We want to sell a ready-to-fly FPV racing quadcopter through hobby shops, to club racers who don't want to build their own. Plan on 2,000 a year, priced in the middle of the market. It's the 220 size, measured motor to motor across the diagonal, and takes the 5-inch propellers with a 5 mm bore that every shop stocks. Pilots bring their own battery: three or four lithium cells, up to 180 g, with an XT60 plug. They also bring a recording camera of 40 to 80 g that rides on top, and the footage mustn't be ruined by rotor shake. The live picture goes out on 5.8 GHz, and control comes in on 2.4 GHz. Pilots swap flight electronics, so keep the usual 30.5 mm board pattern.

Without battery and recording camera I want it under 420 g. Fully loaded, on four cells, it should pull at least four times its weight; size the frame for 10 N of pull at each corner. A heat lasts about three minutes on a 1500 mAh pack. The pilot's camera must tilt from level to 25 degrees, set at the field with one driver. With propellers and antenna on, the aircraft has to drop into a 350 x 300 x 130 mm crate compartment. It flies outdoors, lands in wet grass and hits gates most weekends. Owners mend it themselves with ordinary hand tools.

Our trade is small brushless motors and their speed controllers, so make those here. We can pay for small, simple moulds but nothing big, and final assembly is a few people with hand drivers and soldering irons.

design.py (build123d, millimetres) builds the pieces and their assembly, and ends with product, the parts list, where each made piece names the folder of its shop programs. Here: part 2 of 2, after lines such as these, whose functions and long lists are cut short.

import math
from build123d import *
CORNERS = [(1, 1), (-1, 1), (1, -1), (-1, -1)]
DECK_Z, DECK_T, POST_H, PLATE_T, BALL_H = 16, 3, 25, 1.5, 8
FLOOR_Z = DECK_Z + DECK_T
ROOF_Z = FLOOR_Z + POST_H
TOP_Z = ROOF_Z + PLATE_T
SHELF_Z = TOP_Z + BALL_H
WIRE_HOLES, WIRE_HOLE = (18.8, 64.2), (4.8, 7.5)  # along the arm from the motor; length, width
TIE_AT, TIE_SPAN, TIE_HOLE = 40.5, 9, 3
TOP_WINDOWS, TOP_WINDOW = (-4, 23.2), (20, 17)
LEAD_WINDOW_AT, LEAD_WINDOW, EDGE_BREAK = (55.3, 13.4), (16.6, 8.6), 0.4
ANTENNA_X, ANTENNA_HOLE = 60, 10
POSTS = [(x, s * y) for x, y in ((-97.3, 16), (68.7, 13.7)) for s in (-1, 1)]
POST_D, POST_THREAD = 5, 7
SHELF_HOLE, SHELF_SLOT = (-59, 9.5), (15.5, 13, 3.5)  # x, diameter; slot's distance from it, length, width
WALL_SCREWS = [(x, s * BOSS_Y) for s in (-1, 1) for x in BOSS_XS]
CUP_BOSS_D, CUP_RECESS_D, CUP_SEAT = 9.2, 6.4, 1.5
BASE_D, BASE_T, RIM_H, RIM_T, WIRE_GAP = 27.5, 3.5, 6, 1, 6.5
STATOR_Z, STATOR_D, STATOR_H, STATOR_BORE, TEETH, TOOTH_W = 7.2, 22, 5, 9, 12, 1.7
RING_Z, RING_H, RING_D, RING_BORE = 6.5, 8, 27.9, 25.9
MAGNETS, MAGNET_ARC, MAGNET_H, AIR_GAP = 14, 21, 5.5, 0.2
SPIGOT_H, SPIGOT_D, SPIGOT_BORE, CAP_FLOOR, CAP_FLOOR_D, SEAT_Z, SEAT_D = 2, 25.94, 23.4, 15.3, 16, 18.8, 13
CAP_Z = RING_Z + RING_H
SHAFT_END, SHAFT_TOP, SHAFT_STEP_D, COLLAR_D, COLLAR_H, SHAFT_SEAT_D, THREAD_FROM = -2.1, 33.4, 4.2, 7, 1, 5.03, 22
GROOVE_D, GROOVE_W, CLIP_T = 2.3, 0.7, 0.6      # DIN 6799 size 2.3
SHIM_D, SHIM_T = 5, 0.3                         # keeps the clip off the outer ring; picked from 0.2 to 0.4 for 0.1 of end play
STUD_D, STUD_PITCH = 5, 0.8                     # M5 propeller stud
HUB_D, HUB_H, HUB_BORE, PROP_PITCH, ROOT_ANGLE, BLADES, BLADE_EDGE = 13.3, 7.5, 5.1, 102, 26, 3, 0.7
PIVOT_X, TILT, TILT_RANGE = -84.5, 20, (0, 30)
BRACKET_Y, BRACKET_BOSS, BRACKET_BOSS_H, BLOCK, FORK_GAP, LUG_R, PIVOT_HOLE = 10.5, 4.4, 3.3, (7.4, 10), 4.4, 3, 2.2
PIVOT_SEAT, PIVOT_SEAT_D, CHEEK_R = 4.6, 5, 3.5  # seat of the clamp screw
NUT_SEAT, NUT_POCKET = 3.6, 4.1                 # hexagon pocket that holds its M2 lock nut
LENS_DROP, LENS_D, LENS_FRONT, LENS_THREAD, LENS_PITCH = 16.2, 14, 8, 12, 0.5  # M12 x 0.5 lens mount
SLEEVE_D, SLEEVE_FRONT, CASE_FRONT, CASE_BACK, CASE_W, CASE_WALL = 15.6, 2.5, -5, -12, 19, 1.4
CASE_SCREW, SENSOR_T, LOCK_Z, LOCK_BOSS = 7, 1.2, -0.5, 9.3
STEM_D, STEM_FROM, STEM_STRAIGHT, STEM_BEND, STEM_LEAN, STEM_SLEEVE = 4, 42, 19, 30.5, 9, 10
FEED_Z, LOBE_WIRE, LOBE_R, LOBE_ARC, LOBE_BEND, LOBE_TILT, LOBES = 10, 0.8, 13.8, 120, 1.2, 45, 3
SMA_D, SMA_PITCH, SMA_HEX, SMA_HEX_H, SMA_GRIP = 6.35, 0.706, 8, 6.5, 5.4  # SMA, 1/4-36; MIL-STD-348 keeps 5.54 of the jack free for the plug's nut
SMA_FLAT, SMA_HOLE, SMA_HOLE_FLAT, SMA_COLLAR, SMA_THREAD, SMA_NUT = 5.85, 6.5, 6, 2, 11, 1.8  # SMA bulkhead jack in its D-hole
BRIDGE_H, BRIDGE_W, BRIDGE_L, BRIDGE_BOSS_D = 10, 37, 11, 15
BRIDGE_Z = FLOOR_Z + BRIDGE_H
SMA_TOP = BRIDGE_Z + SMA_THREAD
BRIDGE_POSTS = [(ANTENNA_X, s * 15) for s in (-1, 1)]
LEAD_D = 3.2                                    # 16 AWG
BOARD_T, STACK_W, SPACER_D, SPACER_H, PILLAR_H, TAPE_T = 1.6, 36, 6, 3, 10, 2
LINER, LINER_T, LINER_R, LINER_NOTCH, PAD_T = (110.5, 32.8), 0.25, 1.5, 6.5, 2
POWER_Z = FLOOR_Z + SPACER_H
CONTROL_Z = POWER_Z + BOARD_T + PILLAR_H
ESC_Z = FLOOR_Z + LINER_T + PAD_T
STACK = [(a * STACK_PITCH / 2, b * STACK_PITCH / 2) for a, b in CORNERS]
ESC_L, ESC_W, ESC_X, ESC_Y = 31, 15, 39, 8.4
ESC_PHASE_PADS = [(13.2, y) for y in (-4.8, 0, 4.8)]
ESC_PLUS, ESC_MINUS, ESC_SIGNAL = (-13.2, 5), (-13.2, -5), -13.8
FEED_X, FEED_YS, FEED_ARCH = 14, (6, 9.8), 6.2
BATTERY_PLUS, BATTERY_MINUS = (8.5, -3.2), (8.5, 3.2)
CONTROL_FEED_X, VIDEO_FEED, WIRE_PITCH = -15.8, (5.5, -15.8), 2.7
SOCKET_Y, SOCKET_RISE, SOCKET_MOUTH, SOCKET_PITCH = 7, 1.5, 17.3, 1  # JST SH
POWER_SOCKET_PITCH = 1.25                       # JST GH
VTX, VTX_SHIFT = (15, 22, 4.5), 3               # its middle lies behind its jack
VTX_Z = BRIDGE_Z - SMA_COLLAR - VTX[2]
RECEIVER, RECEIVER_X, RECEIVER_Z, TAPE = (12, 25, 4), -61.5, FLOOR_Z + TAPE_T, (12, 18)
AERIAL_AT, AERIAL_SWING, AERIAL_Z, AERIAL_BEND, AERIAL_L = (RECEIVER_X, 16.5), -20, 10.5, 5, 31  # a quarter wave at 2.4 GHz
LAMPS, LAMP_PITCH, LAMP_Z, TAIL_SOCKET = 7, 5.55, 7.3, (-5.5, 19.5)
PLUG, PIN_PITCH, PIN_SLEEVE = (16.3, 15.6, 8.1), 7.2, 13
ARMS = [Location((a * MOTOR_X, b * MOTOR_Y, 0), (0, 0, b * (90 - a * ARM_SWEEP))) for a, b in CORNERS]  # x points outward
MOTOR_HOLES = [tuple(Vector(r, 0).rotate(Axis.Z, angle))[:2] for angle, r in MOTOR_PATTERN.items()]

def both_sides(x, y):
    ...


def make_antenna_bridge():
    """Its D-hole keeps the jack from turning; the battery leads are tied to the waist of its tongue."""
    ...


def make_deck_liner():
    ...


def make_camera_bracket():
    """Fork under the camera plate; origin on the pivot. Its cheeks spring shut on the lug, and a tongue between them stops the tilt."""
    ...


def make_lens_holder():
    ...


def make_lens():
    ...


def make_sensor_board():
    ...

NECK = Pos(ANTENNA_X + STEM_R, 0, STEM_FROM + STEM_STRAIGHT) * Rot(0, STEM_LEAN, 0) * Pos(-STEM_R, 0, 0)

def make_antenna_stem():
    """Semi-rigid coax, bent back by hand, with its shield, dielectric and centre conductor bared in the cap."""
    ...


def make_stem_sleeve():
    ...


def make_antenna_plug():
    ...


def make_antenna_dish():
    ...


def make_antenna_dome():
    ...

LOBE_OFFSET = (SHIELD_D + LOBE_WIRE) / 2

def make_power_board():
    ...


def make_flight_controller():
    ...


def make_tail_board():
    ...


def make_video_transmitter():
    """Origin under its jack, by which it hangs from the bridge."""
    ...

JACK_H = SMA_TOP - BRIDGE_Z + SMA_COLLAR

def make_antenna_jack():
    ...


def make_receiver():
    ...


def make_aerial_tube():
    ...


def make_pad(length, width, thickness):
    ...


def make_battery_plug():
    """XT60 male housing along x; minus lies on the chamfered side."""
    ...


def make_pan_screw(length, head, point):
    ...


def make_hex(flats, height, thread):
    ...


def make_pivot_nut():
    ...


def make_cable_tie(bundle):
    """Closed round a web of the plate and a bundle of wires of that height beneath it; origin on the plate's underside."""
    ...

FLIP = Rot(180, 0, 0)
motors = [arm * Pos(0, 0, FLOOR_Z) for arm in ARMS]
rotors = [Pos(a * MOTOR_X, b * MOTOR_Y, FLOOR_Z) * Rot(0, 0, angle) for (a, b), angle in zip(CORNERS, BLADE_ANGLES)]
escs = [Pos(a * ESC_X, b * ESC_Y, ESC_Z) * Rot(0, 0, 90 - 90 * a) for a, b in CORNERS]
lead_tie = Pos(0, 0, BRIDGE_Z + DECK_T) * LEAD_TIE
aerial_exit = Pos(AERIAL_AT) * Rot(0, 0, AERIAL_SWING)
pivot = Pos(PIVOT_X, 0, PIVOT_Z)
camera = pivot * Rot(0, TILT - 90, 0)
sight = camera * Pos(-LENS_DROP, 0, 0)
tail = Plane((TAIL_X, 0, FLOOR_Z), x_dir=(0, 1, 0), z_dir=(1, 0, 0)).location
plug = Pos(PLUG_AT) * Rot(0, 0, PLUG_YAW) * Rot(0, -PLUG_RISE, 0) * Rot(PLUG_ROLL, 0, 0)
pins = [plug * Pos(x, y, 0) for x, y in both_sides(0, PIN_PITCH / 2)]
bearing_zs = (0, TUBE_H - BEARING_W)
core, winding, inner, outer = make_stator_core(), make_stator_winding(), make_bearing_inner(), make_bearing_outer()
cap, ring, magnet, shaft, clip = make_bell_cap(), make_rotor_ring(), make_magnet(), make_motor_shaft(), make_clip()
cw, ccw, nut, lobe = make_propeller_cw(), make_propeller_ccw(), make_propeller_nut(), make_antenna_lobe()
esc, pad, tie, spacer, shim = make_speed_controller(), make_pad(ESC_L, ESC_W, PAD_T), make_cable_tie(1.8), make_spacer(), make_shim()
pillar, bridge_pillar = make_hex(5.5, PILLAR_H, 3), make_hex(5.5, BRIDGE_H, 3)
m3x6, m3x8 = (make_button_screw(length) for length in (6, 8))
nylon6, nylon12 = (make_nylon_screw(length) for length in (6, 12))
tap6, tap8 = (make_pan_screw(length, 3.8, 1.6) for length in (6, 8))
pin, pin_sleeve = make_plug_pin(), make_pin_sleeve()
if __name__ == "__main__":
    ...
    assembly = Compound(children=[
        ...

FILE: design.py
        *[m * Pos(0, 0, STATOR_Z) * core for m in motors],  # Stator core
        *[m * Pos(0, 0, STATOR_Z) * winding for m in motors],  # Stator winding
        *[m * Pos(0, 0, z) * outer for m in motors for z in bearing_zs],  # Bearing outer ring
        *[m * Pos(0, 0, z) * inner for m in motors for z in bearing_zs],  # Bearing inner ring
        *[r * cap for r in rotors],  # Bell cap
        *[r * Pos(0, 0, RING_Z) * ring for r in rotors],  # Rotor ring
        *[r * Rot(0, 0, k * 360 / MAGNETS - MAGNET_ARC / 2) * Pos(0, 0, CAP_Z - SPIGOT_H - MAGNET_H) * magnet for r in rotors for k in range(MAGNETS)],  # Magnet
        *[r * shaft for r in rotors],  # Motor shaft
        *[r * Pos(0, 0, -SHIM_T) * shim for r in rotors],  # Shaft shim
        *[r * Pos(0, 0, -SHIM_T - (GROOVE_W + CLIP_T) / 2) * clip for r in rotors],  # Shaft clip
        *[r * Pos(0, 0, SEAT_Z) * cw for r in rotors[::3]],  # Propeller CW
        *[r * Pos(0, 0, SEAT_Z) * ccw for r in rotors[1:3]],  # Propeller CCW
        *[r * Pos(0, 0, SEAT_Z + HUB_H) * nut for r in rotors],  # Propeller nut
        *[arm * Pos(x, y, DECK_Z - CUP_SEAT) * FLIP * m3x8 for arm in ARMS for x, y in MOTOR_HOLES],  # Motor screw, thread lock
        *[arm * Pos(-TIE_AT, 0, DECK_Z) * tie for arm in ARMS],  # Cable tie
        *[Pos(x, y, DECK_Z) * FLIP * m3x8 for x, y in POSTS + BRIDGE_POSTS],  # Lower frame screw, thread lock
        *[Pos(x, y, TOP_Z) * m3x6 for x, y in POSTS],  # Upper frame screw, thread lock
        *[Pos(x, y, BRIDGE_Z + DECK_T) * m3x6 for x, y in BRIDGE_POSTS],  # Upper frame screw, thread lock
        *[Pos(x, y, DECK_Z) * FLIP * tap8 for x, y in WALL_SCREWS],  # Lower wall screw
        *[Pos(x, y, TOP_Z) * tap6 for x, y in WALL_SCREWS],  # Upper wall screw
        pivot * make_camera_bracket(),  # Camera bracket-1
        *[Pos(x, y, SHELF_Z + PLATE_T) * tap6 for x, y in both_sides(PIVOT_X, BRACKET_Y)],  # Bracket screw
        pivot * Rot(90, 0, 0) * Pos(0, 0, PIVOT_SEAT) * make_pan_screw(12, 4, 0.25),  # Pivot screw-1
        pivot * Rot(-90, 0, 0) * Pos(0, 0, NUT_SEAT) * make_pivot_nut(),  # Pivot nut-1
        camera * make_lens_holder(),  # Lens holder-1
        sight * make_lens(),  # Camera lens-1
        sight * Pos(0, 0, CASE_BACK) * make_sensor_board(),  # Camera sensor-1
        *[sight * Pos(s * CASE_SCREW, s * CASE_SCREW, CASE_BACK - SENSOR_T) * FLIP * tap6 for s in (-1, 1)],  # Sensor screw
        sight * Pos(-LENS_THREAD / 2 - 4.5, 0, LOCK_Z) * Rot(0, -90, 0) * make_pan_screw(4.5, 3.8, 1.6),  # Focus screw-1
        Pos(0, 0, POWER_Z) * make_power_board(),  # Power board-1
        Pos(0, 0, CONTROL_Z) * make_flight_controller(),  # Flight controller-1
        *[Pos(x, y, FLOOR_Z) * spacer for x, y in STACK],  # Stack spacer
        *[Pos(x, y, POWER_Z + BOARD_T) * pillar for x, y in STACK],  # Stack pillar
        *[Pos(x, y, DECK_Z) * FLIP * nylon12 for x, y in STACK],  # Lower stack screw
        *[Pos(x, y, CONTROL_Z + BOARD_T) * nylon6 for x, y in STACK],  # Upper stack screw
        *[e * esc for e in escs],  # Speed controller
        *[e * Pos(0, 0, -PAD_T) * pad for e in escs],  # Thermal pad
        Pos(0, 0, FLOOR_Z) * make_deck_liner(),  # Deck liner-1
        tail * make_tail_board(),  # Tail board-1
        Pos(RECEIVER_X, 0, FLOOR_Z) * make_pad(*TAPE, TAPE_T),  # Foam tape-1
        Pos(RECEIVER_X, 0, RECEIVER_Z) * make_receiver(),  # Receiver-1
        aerial_exit * Pos(0, 0, FLOOR_Z) * make_aerial_tube(),  # Aerial tube-1
        *[Pos(x, y, FLOOR_Z) * bridge_pillar for x, y in BRIDGE_POSTS],  # Bridge pillar
        Pos(0, 0, BRIDGE_Z) * make_antenna_bridge(),  # Antenna bridge-1
        lead_tie * FLIP * make_cable_tie(LEAD_D),  # Lead tie-1
        Pos(ANTENNA_X, 0, VTX_Z) * make_video_transmitter(),  # Video transmitter-1
        Pos(ANTENNA_X, 0, BRIDGE_Z - SMA_COLLAR) * make_antenna_jack(),  # Antenna jack-1
        Pos(ANTENNA_X, 0, BRIDGE_Z + DECK_T) * make_hex(SMA_HEX, SMA_NUT, SMA_D),  # Jack nut-1
        Pos(ANTENNA_X, 0, SMA_TOP - SMA_GRIP) * make_antenna_plug(),  # Antenna plug-1
        Pos(ANTENNA_X, 0, STEM_FROM) * make_antenna_stem(),  # Antenna stem-1
        Pos(ANTENNA_X, 0, STEM_FROM) * make_stem_sleeve(),  # Stem sleeve-1
        NECK * make_antenna_dish(),  # Antenna dish-1
        NECK * make_antenna_dome(),  # Antenna dome-1
        *[NECK * Pos(0, 0, FEED_Z) * Rot(0, 0, k * 360 / LOBES) * Pos(0, -LOBE_OFFSET, 0) * Rot(LOBE_TILT, 0, 0) * lobe for k in range(LOBES)],  # Antenna lobe
        plug * make_battery_plug(),  # Battery plug-1
        *[p * pin for p in pins],  # Plug pin
        pins[0] * Rot(0, -90, 0) * pin_sleeve,  # Red sleeve-1
        pins[1] * Rot(0, -90, 0) * pin_sleeve,  # Black sleeve-1
    ])

    def made(folder, material, finish, **more):
        return {"folder": folder, "material": material, "finish": finish, **more}

    def bought(name, material, finish, grams, **more):
        return {"bought": name, "material": material, "finish": finish, "grams": grams, **more}

    def thread(male, d, pitch, start, end, at=(0, 0)):
        return {"male": male, "d": d, "pitch": pitch, "from": [*at, start], "to": [*at, end]}

    def copies(name, count, first=1):
        return [f"{name}-{k}" for k in range(first, first + count)]

    LAMINATE = "phenolic laminate"
    CARBON, RED, BLACK, GREY = "#26262b plastic", "#e02436 plastic", "#141416 plastic", "#d4d6dc plastic"
    TRANSMITTER = "5.8 GHz 200 mW video transmitter, 7 to 24 V, 3 W, upright SMA bulkhead jack, 5 V camera output"
    COAX = "RG402 semi-rigid coax lead with SMA plug, 70 mm"
    XT60 = "XT60 male plug, 60 A, with solder cups in 125 C heat-shrink sleeves"
    pieces = {
        "Bottom plate": made("bottom_plate", LAMINATE, CARBON),
        "Top plate": made("top_plate", LAMINATE, CARBON),
        "Camera plate": made("camera_plate", LAMINATE, CARBON),
        "Antenna bridge": made("antenna_bridge", LAMINATE, CARBON),
        "Bridge pillar": bought("steel hexagon pillar M3 x 10, female", "steel", "zinc steel", 1.5, threads=[thread(False, 3, 0.5, 0, BRIDGE_H)]),
        "Left wall": made("left_wall", "ABS", RED),
        "Right wall": made("right_wall", "ABS", RED),
        "Standoff": made("standoff", "aluminium 6061-T6", "#d81f35 anodised aluminium",
                         threads=[thread(False, 3, 0.5, 0, POST_THREAD), thread(False, 3, 0.5, POST_H, POST_H - POST_THREAD)]),
        "Damper": made("damper", "silicone", "#38383e plastic"),
        "Guard": made("guard", "PA6", RED),
        "Motor base": made("motor_base", "aluminium 6061-T6", "#141416 anodised aluminium", threads=[thread(False, 3, 0.5, 0, BASE_T, at) for at in MOTOR_HOLES]),
        "Stator core": bought("coated stator core 2205, 12 slots, for a 14-pole brushless motor", "electrical steel M270-35A", "steel", 6.5),
        "Stator winding": bought("enamelled copper wire, 180 C, wound here for 2300 rpm/V and 20 A", "copper", "copper", 5),
        "Bearing outer ring": {"bought": "BEARING 683"},
        "Bearing inner ring": {"bought": "BEARING 683"},
        "Bell cap": made("bell_cap", "aluminium 6061-T6", "#141416 anodised aluminium"),
        "Rotor ring": made("rotor_ring", "mild steel S235", "blackened steel"),
        "Magnet": bought("N52 arc magnet 4.4 x 5.5 x 1.7, nickel plated", "neodymium", "nickel", 0.3),
        "Motor shaft": made("motor_shaft", "stainless steel 420", "stainless steel", threads=[thread(True, STUD_D, STUD_PITCH, THREAD_FROM, SHAFT_TOP)]),
        "Shaft shim": bought("shim washer 3 x 5 x 0.3", "stainless steel", "stainless steel", 0.03),
        "Shaft clip": {"bought": "DIN6799 2.3"},
        "Propeller CW": made("propeller_cw", "PA6-GF30", "#ff8228 plastic"),
        "Propeller CCW": made("propeller_ccw", "PA6-GF30", "#ff8228 plastic"),
        "Propeller nut": bought("M5 flanged nylon-insert lock nut", "steel", "chrome", 1.3, threads=[thread(False, STUD_D, STUD_PITCH, 0, 6.2)]),
        "Motor screw, thread lock": {"bought": "ISO7380 M3x8", "finish": "blackened steel"},
        "Cable tie": bought("cable tie 2.5 x 100", "PA6", BLACK, 0.15, flexible=True),
        "Lead tie": bought("cable tie 2.5 x 100", "PA6", BLACK, 0.15, flexible=True),
        "Lower frame screw, thread lock": {"bought": "ISO7380 M3x8", "finish": "blackened steel"},
        "Upper frame screw, thread lock": {"bought": "ISO7380 M3x6", "finish": "blackened steel"},
        "Lower wall screw": {"bought": "TAPPING 2x8", "finish": "blackened steel"},
        "Upper wall screw": {"bought": "TAPPING 2x6", "finish": "blackened steel"},
        "Camera bracket": made("camera_bracket", "ABS", BLACK),
        "Bracket screw": {"bought": "TAPPING 2x6", "finish": "blackened steel"},
        "Pivot screw": {"bought": "ISO7045 M2x12", "finish": "blackened steel"},
        "Pivot nut": {"bought": "ISO10511 M2", "finish": "blackened steel"},
        "Lens holder": made("lens_holder", "ABS", BLACK, threads=[thread(False, LENS_THREAD, LENS_PITCH, SLEEVE_FRONT, CASE_FRONT - CASE_WALL, (-LENS_DROP, 0))]),
        "Camera lens": bought("M12 lens, 2.1 mm, 160 degrees", "glass", BLACK, 3.5, threads=[thread(True, LENS_THREAD, LENS_PITCH, CASE_FRONT - 1, SLEEVE_FRONT + 1)]),
        "Camera sensor": bought("1/3 inch CMOS camera module 19 x 19, 5 V 0.5 W", "FR4", BLACK, 1.8),
        "Sensor screw": {"bought": "TAPPING 2x6", "finish": "blackened steel"},
        "Focus screw": {"bought": "TAPPING 2x4.5", "finish": "blackened steel"},
        "Power board": made("power_board", "FR4", BLACK),
        "Flight controller": made("flight_controller", "FR4", BLACK),
        "Stack spacer": bought("nylon spacer M3, 6 x 3", "PA6", BLACK, 0.07),
        "Stack pillar": bought("nylon hexagon pillar M3 x 10, female", "PA6", BLACK, 0.22, threads=[thread(False, 3, 0.5, 0, PILLAR_H)]),
        "Lower stack screw": bought("nylon pan head screw M3 x 12", "PA6", BLACK, 0.14, threads=[thread(True, 3, 0.5, 0, -12)]),
        "Upper stack screw": bought("nylon pan head screw M3 x 6", "PA6", BLACK, 0.1, threads=[thread(True, 3, 0.5, 0, -6)]),
        "Speed controller": made("speed_controller", "FR4", BLACK),
        "Thermal pad": bought("insulating thermal pad 31 x 15 x 2, acrylic, adhesive on both sides, 2 W/(m K), 120 C", "rubber", "grey plastic", 1.8),
        "Deck liner": made("deck_liner", "PET", BLACK),
        "Foam tape": bought("double-sided foam tape pad 18 x 12 x 2", "foam", "grey plastic", 0.2),
        "Tail board": made("tail_board", "FR4", BLACK),
        "Receiver": bought("2.4 GHz serial radio receiver, 5 V 0.3 W, sleeved, with coax aerial", "FR4", BLACK, 2.5),
        "Aerial tube": bought("nylon aerial tube 3 x 2, bent 90 degrees", "PA6", BLACK, 0.2),
        "Video transmitter": bought(TRANSMITTER, "FR4", "nickel", 5),
        "Antenna jack": bought(TRANSMITTER, "brass", "brass", 2, threads=[thread(True, SMA_D, SMA_PITCH, SMA_COLLAR, JACK_H)]),
        "Jack nut": bought("SMA panel nut 1/4-36, 8 across flats", "brass", "brass", 0.4, threads=[thread(False, SMA_D, SMA_PITCH, 0, SMA_NUT)]),
        "Antenna plug": bought(COAX, "brass", "brass", 2, threads=[thread(False, SMA_D, SMA_PITCH, 0, SMA_GRIP)]),
        "Antenna stem": bought(COAX, "copper", "#3c6fe6 plastic", 3),
        "Stem sleeve": bought(COAX, "PVC", "#244a9c plastic", 0.1),
        "Antenna dish": made("antenna_dish", "ABS", GREY),
        "Antenna dome": made("antenna_dome", "ABS", GREY),
        "Antenna lobe": made("antenna_lobe", "copper", "copper"),
        "Battery plug": bought(XT60, "PA6", "#ffc83c plastic", 1.6),
        "Plug pin": bought(XT60, "brass", "brass", 1),
        "Red sleeve": bought(XT60, "polyolefin", RED, 0.4),
        "Black sleeve": bought(XT60, "polyolefin", BLACK, 0.4),
    }

    PROPELLERS = ["Propeller CW-1", "Propeller CCW-1", "Propeller CCW-2", "Propeller CW-2"]
    FOUR = (1, 2, 3, 4)
    magnets = {n: copies("Magnet", MAGNETS, (n - 1) * MAGNETS + 1) for n in FOUR}
    outers = {n: copies("Bearing outer ring", 2, 2 * n - 1) for n in FOUR}
    inners = {n: copies("Bearing inner ring", 2, 2 * n - 1) for n in FOUR}
    ABOVE, BELOW = [0, 0, 1], [0, 0, -1]

    def point(place, x=0, y=0, z=0):
        return [round(v, 3) for v in (place * Pos(x, y, z)).position]

    def way(place, x, y, z):
        return [round(v, 4) for v in ((place * Pos(x, y, z)).position - place.position).normalized()]

    def put(names, direction, travel, **more):
        return {"put": [names] if isinstance(names, str) else names, "from": direction, "travel": travel, **more}

    def motor_steps(n):
        """Once its magnets have set, each bell is balanced to G6.3 with dabs of epoxy putty"""
        bell = [{"put": [f"Bell cap-{n}"]}, put(f"Motor shaft-{n}", BELOW, 25), put(f"Rotor ring-{n}", BELOW, 25), put(magnets[n], BELOW, 20)]
        stator = [{"put": [f"Stator core-{n}"]}, {"put": [f"Stator winding-{n}"], "in_place": "wound"}]
        motor = [{"put": [f"Motor base-{n}"]}, put([outers[n][0], inners[n][0]], BELOW, 10), put([outers[n][1], inners[n][1]], ABOVE, 10),
                 put(f"@stator {n}", ABOVE, 15), put(f"@bell {n}", ABOVE, 25),
                 put(f"Shaft shim-{n}", BELOW, 5), put(f"Shaft clip-{n}", way(rotors[n - 1], -1, 0, 0), 20)]
        return [{"group": f"bell {n}", "steps": bell}, {"group": f"stator {n}", "steps": stator}, {"group": f"motor {n}", "steps": motor},
                put(f"@motor {n}", ABOVE, 15), put(f"Guard-{n}", BELOW, 20), put(copies("Motor screw, thread lock", 4, 4 * n - 3), BELOW, 25)]

    def lead(d, colour, *stations, place=Pos(), body="frame"):
        """A cable through stations (x, y, z, dx, dy, dz)."""
        return {"d": d, "finish": f"{colour} plastic", "through": [[body, point(place, *s[:3]), way(place, *s[3:])] for s in stations]}

    PAD_Z, POWER_TOP, SOCKET_Z, EDGE = ESC_Z + BOARD_T, POWER_Z + BOARD_T, CONTROL_Z + BOARD_T + SOCKET_RISE, STACK_W / 2
    WIRE_BEND, WIRE_Z = 5, FLOOR_Z + 4.7
    TWIST = 0.7                                     # each wire of a throttle pair swings out so far to pass the other

    def phase_wires(a, b, arm):
        """From the stator down through the arm, along its underside, up again and through the wall's notch."""
        down, up, low = WIRE_HOLES[0] - 0.8, WIRE_HOLES[1] + 0.8, WIRE_Z - 2 * WIRE_BEND
        run = [(8.5, WIRE_Z, 1, 0), (down - WIRE_BEND, WIRE_Z, 1, 0), (down, WIRE_Z - WIRE_BEND, 0, -1), (down + WIRE_BEND, low, 1, 0), (31, low - 1.3, 1, 0),
               (TIE_AT, DECK_Z - 0.9, 1, 0), (51, low - 1.5, 1, 0), (up - WIRE_BEND, low, 1, 0), (up, WIRE_Z - WIRE_BEND, 0, 1), (up + WIRE_BEND, WIRE_Z, 1, 0)]
        wires = []
        for side, (pad_x, pad_y) in zip((1, 0, -1), ESC_PHASE_PADS):
            wire = lead(1.5, "black", *[(-s, 1.7 * side * a * b, z, -ds, 0, dz) for s, z, ds, dz in run], place=arm)
            x, y = ESC_X + pad_x, ESC_Y + pad_y
            wire["through"] += lead(1.5, "black", (a * (x - 5.7 - 1.6 * side), b * (y + 6.8 + 2.6 * side), PAD_Z + 1.9, a * 0.4, -b, 0),
                                    (a * x, b * y, PAD_Z + 0.8, a, -b * 0.6, -0.3))["through"]
            wires.append(wire)
        return wires

    def esc_wires(a, b, place):
        """Plus and minus in two arches from the power board, and the throttle pair, with a half twist, up to the flight controller:
        white is the signal and goes to pin 1 of its socket, black is ground and goes to pin 2."""
        wires = []
        for colour, hole in (("red", ESC_PLUS), ("black", ESC_MINUS)):
            x, y, _ = point(place, *hole)
            x0, y0 = a * FEED_X, b * FEED_YS[abs(y) > ESC_Y]
            wires.append(lead(2, colour, (x0, y0, POWER_TOP, 0, 0, 1), ((x0 + x) / 2, (y0 + y) / 2, POWER_TOP + FEED_ARCH, x - x0, y - y0, 0), (x, y, PAD_Z, 0, 0, -1)))
        for colour, side in (("white", 1), ("black", -1)):
            x, y, _ = point(place, ESC_SIGNAL, side * WIRE_PITCH / 2)
            pin_y = b * SOCKET_Y - a * side * SOCKET_PITCH / 2
            wires.append(lead(0.8, colour, (x, y, PAD_Z, 0, 0, 1), (a * (EDGE + 6 + side * TWIST), pin_y, SOCKET_Z - 4.5, 0, 0, 1),
                              (a * (EDGE + 1.5), pin_y, SOCKET_Z, -a, 0, 0), (a * SOCKET_MOUTH, pin_y, SOCKET_Z, -a, 0, 0)))
        return wires

    VTX_FRONT, VTX_PINS = ANTENNA_X + VTX_SHIFT - VTX[0] / 2 + 0.5, VTX_Z + VTX[2] - 1

    def video_feed(colour, side):
        x, z = VIDEO_FEED[0] + side * WIRE_PITCH / 2, 27.2 - 0.6 * side
        return lead(1, colour, (x, VIDEO_FEED[1], POWER_TOP, 0, 0, 1), (x + 1, VIDEO_FEED[1] + 4, z + 1, 0.5, 1, 0), (FEED_X - 1, -sum(FEED_YS) / 2, z, 1, 0, 0), (24, -5.6, z, 1, 0.1, 0),
                    (46, 0.7 + 0.6 * side, VTX_PINS + 0.5 - 0.3 * side, 1, 0.1, 0), (VTX_FRONT, 0.7 + 0.6 * side, VTX_PINS, 1, 0, 0))

    def control_feed(colour, k):
        """A loop from the power board to the socket under the flight controller's front edge."""
        y, z = k * POWER_SOCKET_PITCH, CONTROL_Z - SOCKET_RISE
        return lead(1, colour, (CONTROL_FEED_X, k * WIRE_PITCH, POWER_TOP + 0.5, -1, -0.3 * k, 0.1), (-EDGE - 5.5, 1.2 * y, z - 4, 0, 0, 1),
                    (-EDGE - 1.5, y, z, 1, 0, 0), (-SOCKET_MOUTH, y, z, 1, 0, 0))

    def receiver_lead(colour, y):
        return lead(0.8, colour, (RECEIVER_X + 3, y + 3, RECEIVER_Z + RECEIVER[2], 0, 0, 1), (RECEIVER_X + 12, y + 3, 34, 1, 0, 0.3),
                    (-EDGE - 4, y, SOCKET_Z, 1, 0, 0), (-SOCKET_MOUTH, y, SOCKET_Z, 1, 0, 0))

    def battery_lead(colour, hole, side, pin_place):
        """Between the arches, through the tie on the bridge, and out by the window."""
        y = LEAD_WINDOW_AT[1] + 1.9 * side
        return lead(LEAD_D, colour, (*hole, POWER_TOP + LEAD_D / 2, 1, -0.2 * side, 0.25), (20, side * LEAD_D / 2, 30.7, 1, 0, 0.6),
                    (*point(lead_tie, 0, side * LEAD_D / 2, LEAD_D / 2), *way(lead_tie, 1, 0, 0)),
                    (LEAD_WINDOW_AT[0], y - 0.4, ROOF_Z + 0.7, 1, 0.2, 0.7), (70, y + 1 + 0.8 * side, 50 + 0.5 * side, 1, 0.2, 0.22),
                    (*point(pin_place, -PIN_SLEEVE), *way(pin_place, 1, 0, 0)))

    video = lead(1.5, "yellow", (0, 0, CASE_BACK - SENSOR_T - 3, 0, 0, -1), place=sight, body="camera")
    video["through"] += lead(1.5, "yellow", (-61, -2.5, 30.5, 1, -0.35, 0.6), (-44, -9, 39, 1, -0.2, 0), (-24, -11, 32.2, 1, 0, 0), (26, -11, 32.2, 1, 0, 0),
                             (48, -1.6, VTX_PINS + 0.8, 1, 0.1, -0.1), (VTX_FRONT, -1.4, VTX_PINS, 1, 0, 0))["through"]
    aerial = lead(1.1, "grey", (RECEIVER_X, RECEIVER[1] / 2, RECEIVER_Z + 2, 0, 1, 0), (*AERIAL_AT, FLOOR_Z, 0, 0, -1), (*AERIAL_AT, AERIAL_Z + AERIAL_BEND, 0, 0, -1),
                  *[(*point(aerial_exit, AERIAL_BEND + run, 0, AERIAL_Z), *way(aerial_exit, 1, 0, 0)) for run in (0, AERIAL_L)])

    # Rails and what hangs on them
    #   VBAT  3 or 4 lithium cells, 11.1 to 16.8 V, 48 A lasting and 80 A in bursts: XT60 plug, 16 AWG silicone leads (200 C), power board
    #         a 1500 mAh pack is empty in a minute at 80 A; the mean of a three-minute race is 25 A, which warms the leads by 35 K
    #         four speed controllers, 20 A each, by 18 AWG pairs; each drives its motor by three 20 AWG phase wires
    #   15 V  at most, through a resistor and a Zener diode on each speed controller, 5 mA: its gate driver
    #   12 V  step-down converter on the power board, 0.5 A: video transmitter, which gives the camera 5 V and takes its video
    #         on three cells this rail follows the battery down to about 10 V, which the transmitter takes
    #   5 V   step-down converter on the power board, 1.5 A, by a plug: flight controller, and through it the receiver
    #         and, behind a resettable fuse, the tail lamps
    #   3.3 V regulator on the flight controller, 0.15 A: processor, gyro and accelerometer
    #   The flight controller sends each speed controller its throttle by a pair; a disarm command or a lost signal stops the motors.
    #   No lead fits the socket of another kind: the 5 V feed ends in a latching JST GH plug, and the throttles, the receiver and the lamps
    #   in JST SH plugs of 2, 3 and 4 ways.
    #   As is usual on such racers there is no main fuse or switch: the keyed plug isolates, the converters limit their own current,
    #   and the flight controller measures the battery and warns by the tail lamps. The pilot brings battery and strap.
    cables = [
        battery_lead("red", BATTERY_PLUS, -1, pins[0]),
        battery_lead("black", BATTERY_MINUS, 1, pins[1]),
        *[wire for (a, b), arm in zip(CORNERS, ARMS) for wire in phase_wires(a, b, arm)],
        *[wire for (a, b), place in zip(CORNERS, escs) for wire in esc_wires(a, b, place)],
        *[control_feed(colour, k) for k, colour in enumerate(("red", "black", "yellow"), -1)],
        video_feed("red", -1),
        video_feed("black", 1),
        *[receiver_lead(colour, k * SOCKET_PITCH) for k, colour in enumerate(("white", "red", "black"), -1)],
        lead(1.5, "black", (SOCKET_MOUTH, 0, SOCKET_Z, 1, 0, 0), (40, -5, 40, 1, -0.2, 0.2), (ANTENNA_X - 1, -7, 42, 1, 0, 0), (*point(tail, *TAIL_SOCKET, -2.9), 1, 0, 0)),
        video,
        aerial,
    ]

    forward, neck_up = way(sight, 0, 0, 1), way(NECK, 0, 0, 1)
    backward = way(sight, 0, 0, -1)
    product = {
        "name": "MTF220 FPV racing quadcopter",
        "yearly": 2000,
        "pieces": pieces,
        "bodies": {
            "frame": ["Bottom plate-1"],  # with the camera plate, which floats on its dampers, and the plug, which hangs on its leads
            **{f"rotor {n}": [f"Bell cap-{n}", f"Rotor ring-{n}", f"Motor shaft-{n}", f"Shaft shim-{n}", f"Shaft clip-{n}", f"Propeller nut-{n}", PROPELLERS[n - 1], *magnets[n], *inners[n]] for n in FOUR},
            "camera": ["Lens holder-1", "Camera lens-1", "Camera sensor-1", "Sensor screw-1", "Sensor screw-2", "Focus screw-1"],
        },
        "joins": [
            *[[f"Stator core-{n}", f"Motor base-{n}", "glue"] for n in FOUR],
            *[[f"Stator winding-{n}", f"Stator core-{n}", "glue"] for n in FOUR],  # wound on the core and varnished
            *[[ring_name, f"Motor base-{n}", "press"] for n in FOUR for ring_name in outers[n]],
            *[[f"{name}-{n}", f"Bell cap-{n}", "press"] for n in FOUR for name in ("Motor shaft", "Rotor ring")],
            *[[name, f"Rotor ring-{n}", "glue"] for n in FOUR for name in magnets[n]],
            *[[f"Cable tie-{n}", "Bottom plate-1", "tie"] for n in FOUR],
            *[[f"Damper-{n}", plate, "snap"] for n in FOUR for plate in ("Top plate-1", "Camera plate-1")],  # rubber, buttoned through
            ["Lead tie-1", "Antenna bridge-1", "tie"],
            ["Deck liner-1", "Bottom plate-1", "glue"],  # self-adhesive, as are the pads and the tape
            *[[f"Thermal pad-{n}", other, "glue"] for n in FOUR for other in (f"Speed controller-{n}", "Deck liner-1")],
            *[["Foam tape-1", other, "glue"] for other in ("Receiver-1", "Bottom plate-1")],
            ["Aerial tube-1", "Bottom plate-1", "glue"],
            ["Tail board-1", "Bottom plate-1", "glue"],  # its foot tabs are bedded in elastic glue
            *[[name, "Antenna stem-1", "solder"] for name in copies("Antenna lobe", LOBES)],
            ["Antenna dish-1", "Antenna stem-1", "glue"],
            ["Antenna dome-1", "Antenna dish-1", "glue"],
        ],
        "joints": [
            *[{"name": f"rotor {n}", "type": "hinge", "on": "frame", "moves": f"rotor {n}", "at": point(r, z=STATOR_Z), "axis": [0, 0, 1]} for n, r in zip(FOUR, rotors)],
            # Set by hand; the pivot screw and its captive lock nut squeeze the fork on the lug.
            {"name": "camera tilt", "type": "hinge", "on": "frame", "moves": "camera", "at": point(pivot), "axis": [0, 1, 0],
             "range": [angle - TILT for angle in TILT_RANGE], "holds_by": ["Camera bracket-1", "Lens holder-1"]},
        ],
        "stops": [{"joint": "camera tilt", "at": angle - TILT, "between": ["Lens holder-1", "Camera bracket-1"]} for angle in TILT_RANGE],
        # 2300 rpm/V gives 0.0042 N m an ampere: 12 A lasting, 20 A at the peak; 25,500 rpm under load on four cells
        "drives": [{"joint": f"rotor {n}", "by": [f"Stator core-{n}", f"Rotor ring-{n}"], "rated": 0.05, "peak": 0.083, "speed": 153000} for n in FOUR],
        "tools": [{"on": "Camera plate-1", "at": [SHELF_HOLE[0], 0, SHELF_Z + PLATE_T], "payload_kg": 0.08},   # recording camera
                  {"on": "Top plate-1", "at": [sum(TOP_WINDOWS) / 2, 0, TOP_Z], "payload_kg": 0.18}],       # battery
        "balances": True,
        "cables": cables,
        "order": [
            {"put": ["Bottom plate-1"]},
            *[step for n in FOUR for step in motor_steps(n)],
            {"put": copies("Cable tie", 4), "in_place": "tied"},
            put("Deck liner-1", ABOVE, 10),
            put("Foam tape-1", ABOVE, 10),
            put("Aerial tube-1", BELOW, 10),
            put("Receiver-1", ABOVE, 10),
            put(copies("Thermal pad", 4), ABOVE, 10),
            put(copies("Lower stack screw", 4), BELOW, 15),
            put(copies("Stack spacer", 4), ABOVE, 12),
            # Power board, speed controllers and battery lead are soldered into one loom on the bench, where both sides are free, and go in together.
            # All wire ends are cut to 1 mm, and the loom's boards are lacquered but for the phase holes. The phase wires are soldered last,
            # their joints are brushed with lacquer, and each controller is pressed onto its pad.
            put(["Power board-1", *copies("Speed controller", 4), "Battery plug-1", *copies("Plug pin", 2), "Red sleeve-1", "Black sleeve-1"], ABOVE, 12),
            put(copies("Stack pillar", 4), ABOVE, 10),
            put("Flight controller-1", ABOVE, 10),
            put(copies("Upper stack screw", 4), ABOVE, 10),
            put([*copies("Standoff", 4), *copies("Bridge pillar", 2)], ABOVE, 10),
            put(copies("Lower frame screw, thread lock", 6), BELOW, 12),
            {"group": "transmitter", "steps": [{"put": ["Antenna bridge-1"]}, put(["Video transmitter-1", "Antenna jack-1"], BELOW, 15), put("Jack nut-1", ABOVE, 10)]},
            put("@transmitter", ABOVE, 30),
            put(copies("Upper frame screw, thread lock", 2, 5), ABOVE, 10),
            {"put": ["Lead tie-1"], "in_place": "tied"},
            put("Right wall-1", ABOVE, 30),
            put(copies("Lower wall screw", 4, 5), BELOW, 12),
            put("Tail board-1", ABOVE, 30),
            {"group": "camera head", "steps": [
                {"put": ["Lens holder-1"]}, put("Camera sensor-1", backward, 10), put(copies("Sensor screw", 2), backward, 10), put("Camera lens-1", forward, 15),
                put("Focus screw-1", way(sight, -1, 0, 0), 10), put("Camera bracket-1", ABOVE, 12), put("Pivot screw-1", [0, -1, 0], 15), put("Pivot nut-1", [0, 1, 0], 6),
                put("Camera plate-1", ABOVE, 10), put(copies("Bracket screw", 2), ABOVE, 10)]},
            {"group": "antenna", "steps": [{"put": ["Antenna stem-1", "Antenna plug-1", "Stem sleeve-1"]}, put("Antenna dish-1", neck_up, 15),
                                           put(copies("Antenna lobe", LOBES), neck_up, 15), put("Antenna dome-1", neck_up, 15)]},  # the lobes are held in a jig
            {"group": "lid", "steps": [{"put": ["Top plate-1"]}, put(copies("Damper", 4), ABOVE, 10)]},
            put("@lid", ABOVE, 15),  # the battery plug goes through its window first
            # The SMA nut passes the lid's hole, and a spanner reaches it from the left side, which is still open.
            put("@antenna", ABOVE, 20),
            {"put": ["Left wall-1"], "path": [[0, -6, 0], [0, 0, 30]]},
            put(copies("Lower wall screw", 4), BELOW, 12),
            put(copies("Upper frame screw, thread lock", 4), ABOVE, 10),
            put(copies("Upper wall screw", 8), ABOVE, 10),
            {"put": ["@camera head"], "path": [[0, 0, 5], [-80, 0, 0]]},
            put(PROPELLERS, ABOVE, 20),
            put(copies("Propeller nut", 4), ABOVE, 12),
        ],
        "show": [
            {"move": {"camera tilt": -20}, "seconds": 0.7},
            {"move": {"camera tilt": 10}, "seconds": 0.8},
            {"light": True, "seconds": 0.5},
            {"move": {f"rotor {n}": -a * b * 360 for n, (a, b) in zip(FOUR, CORNERS)}, "seconds": 1.2},
            {"move": {f"rotor {n}": -a * b * 3600 for n, (a, b) in zip(FOUR, CORNERS)}, "seconds": 3, "steady": True},
        ],
        "tolerances": {
            "Bell cap": {"features": [{"at": [SPIGOT_D / 2, 0, CAP_Z - SPIGOT_H / 2], "size": "js7"}]},
            "Rotor ring": {"features": [{"at": [RING_BORE / 2, 0, RING_H / 2], "size": "JS7"}]},
        },
        "spec": {"grams": 370, "volts": 14.8, "use": "outdoor",
                 "loads": [{"on": f"Motor base-{n}", "newtons": 10, "way": ABOVE} for n in FOUR]},
    }
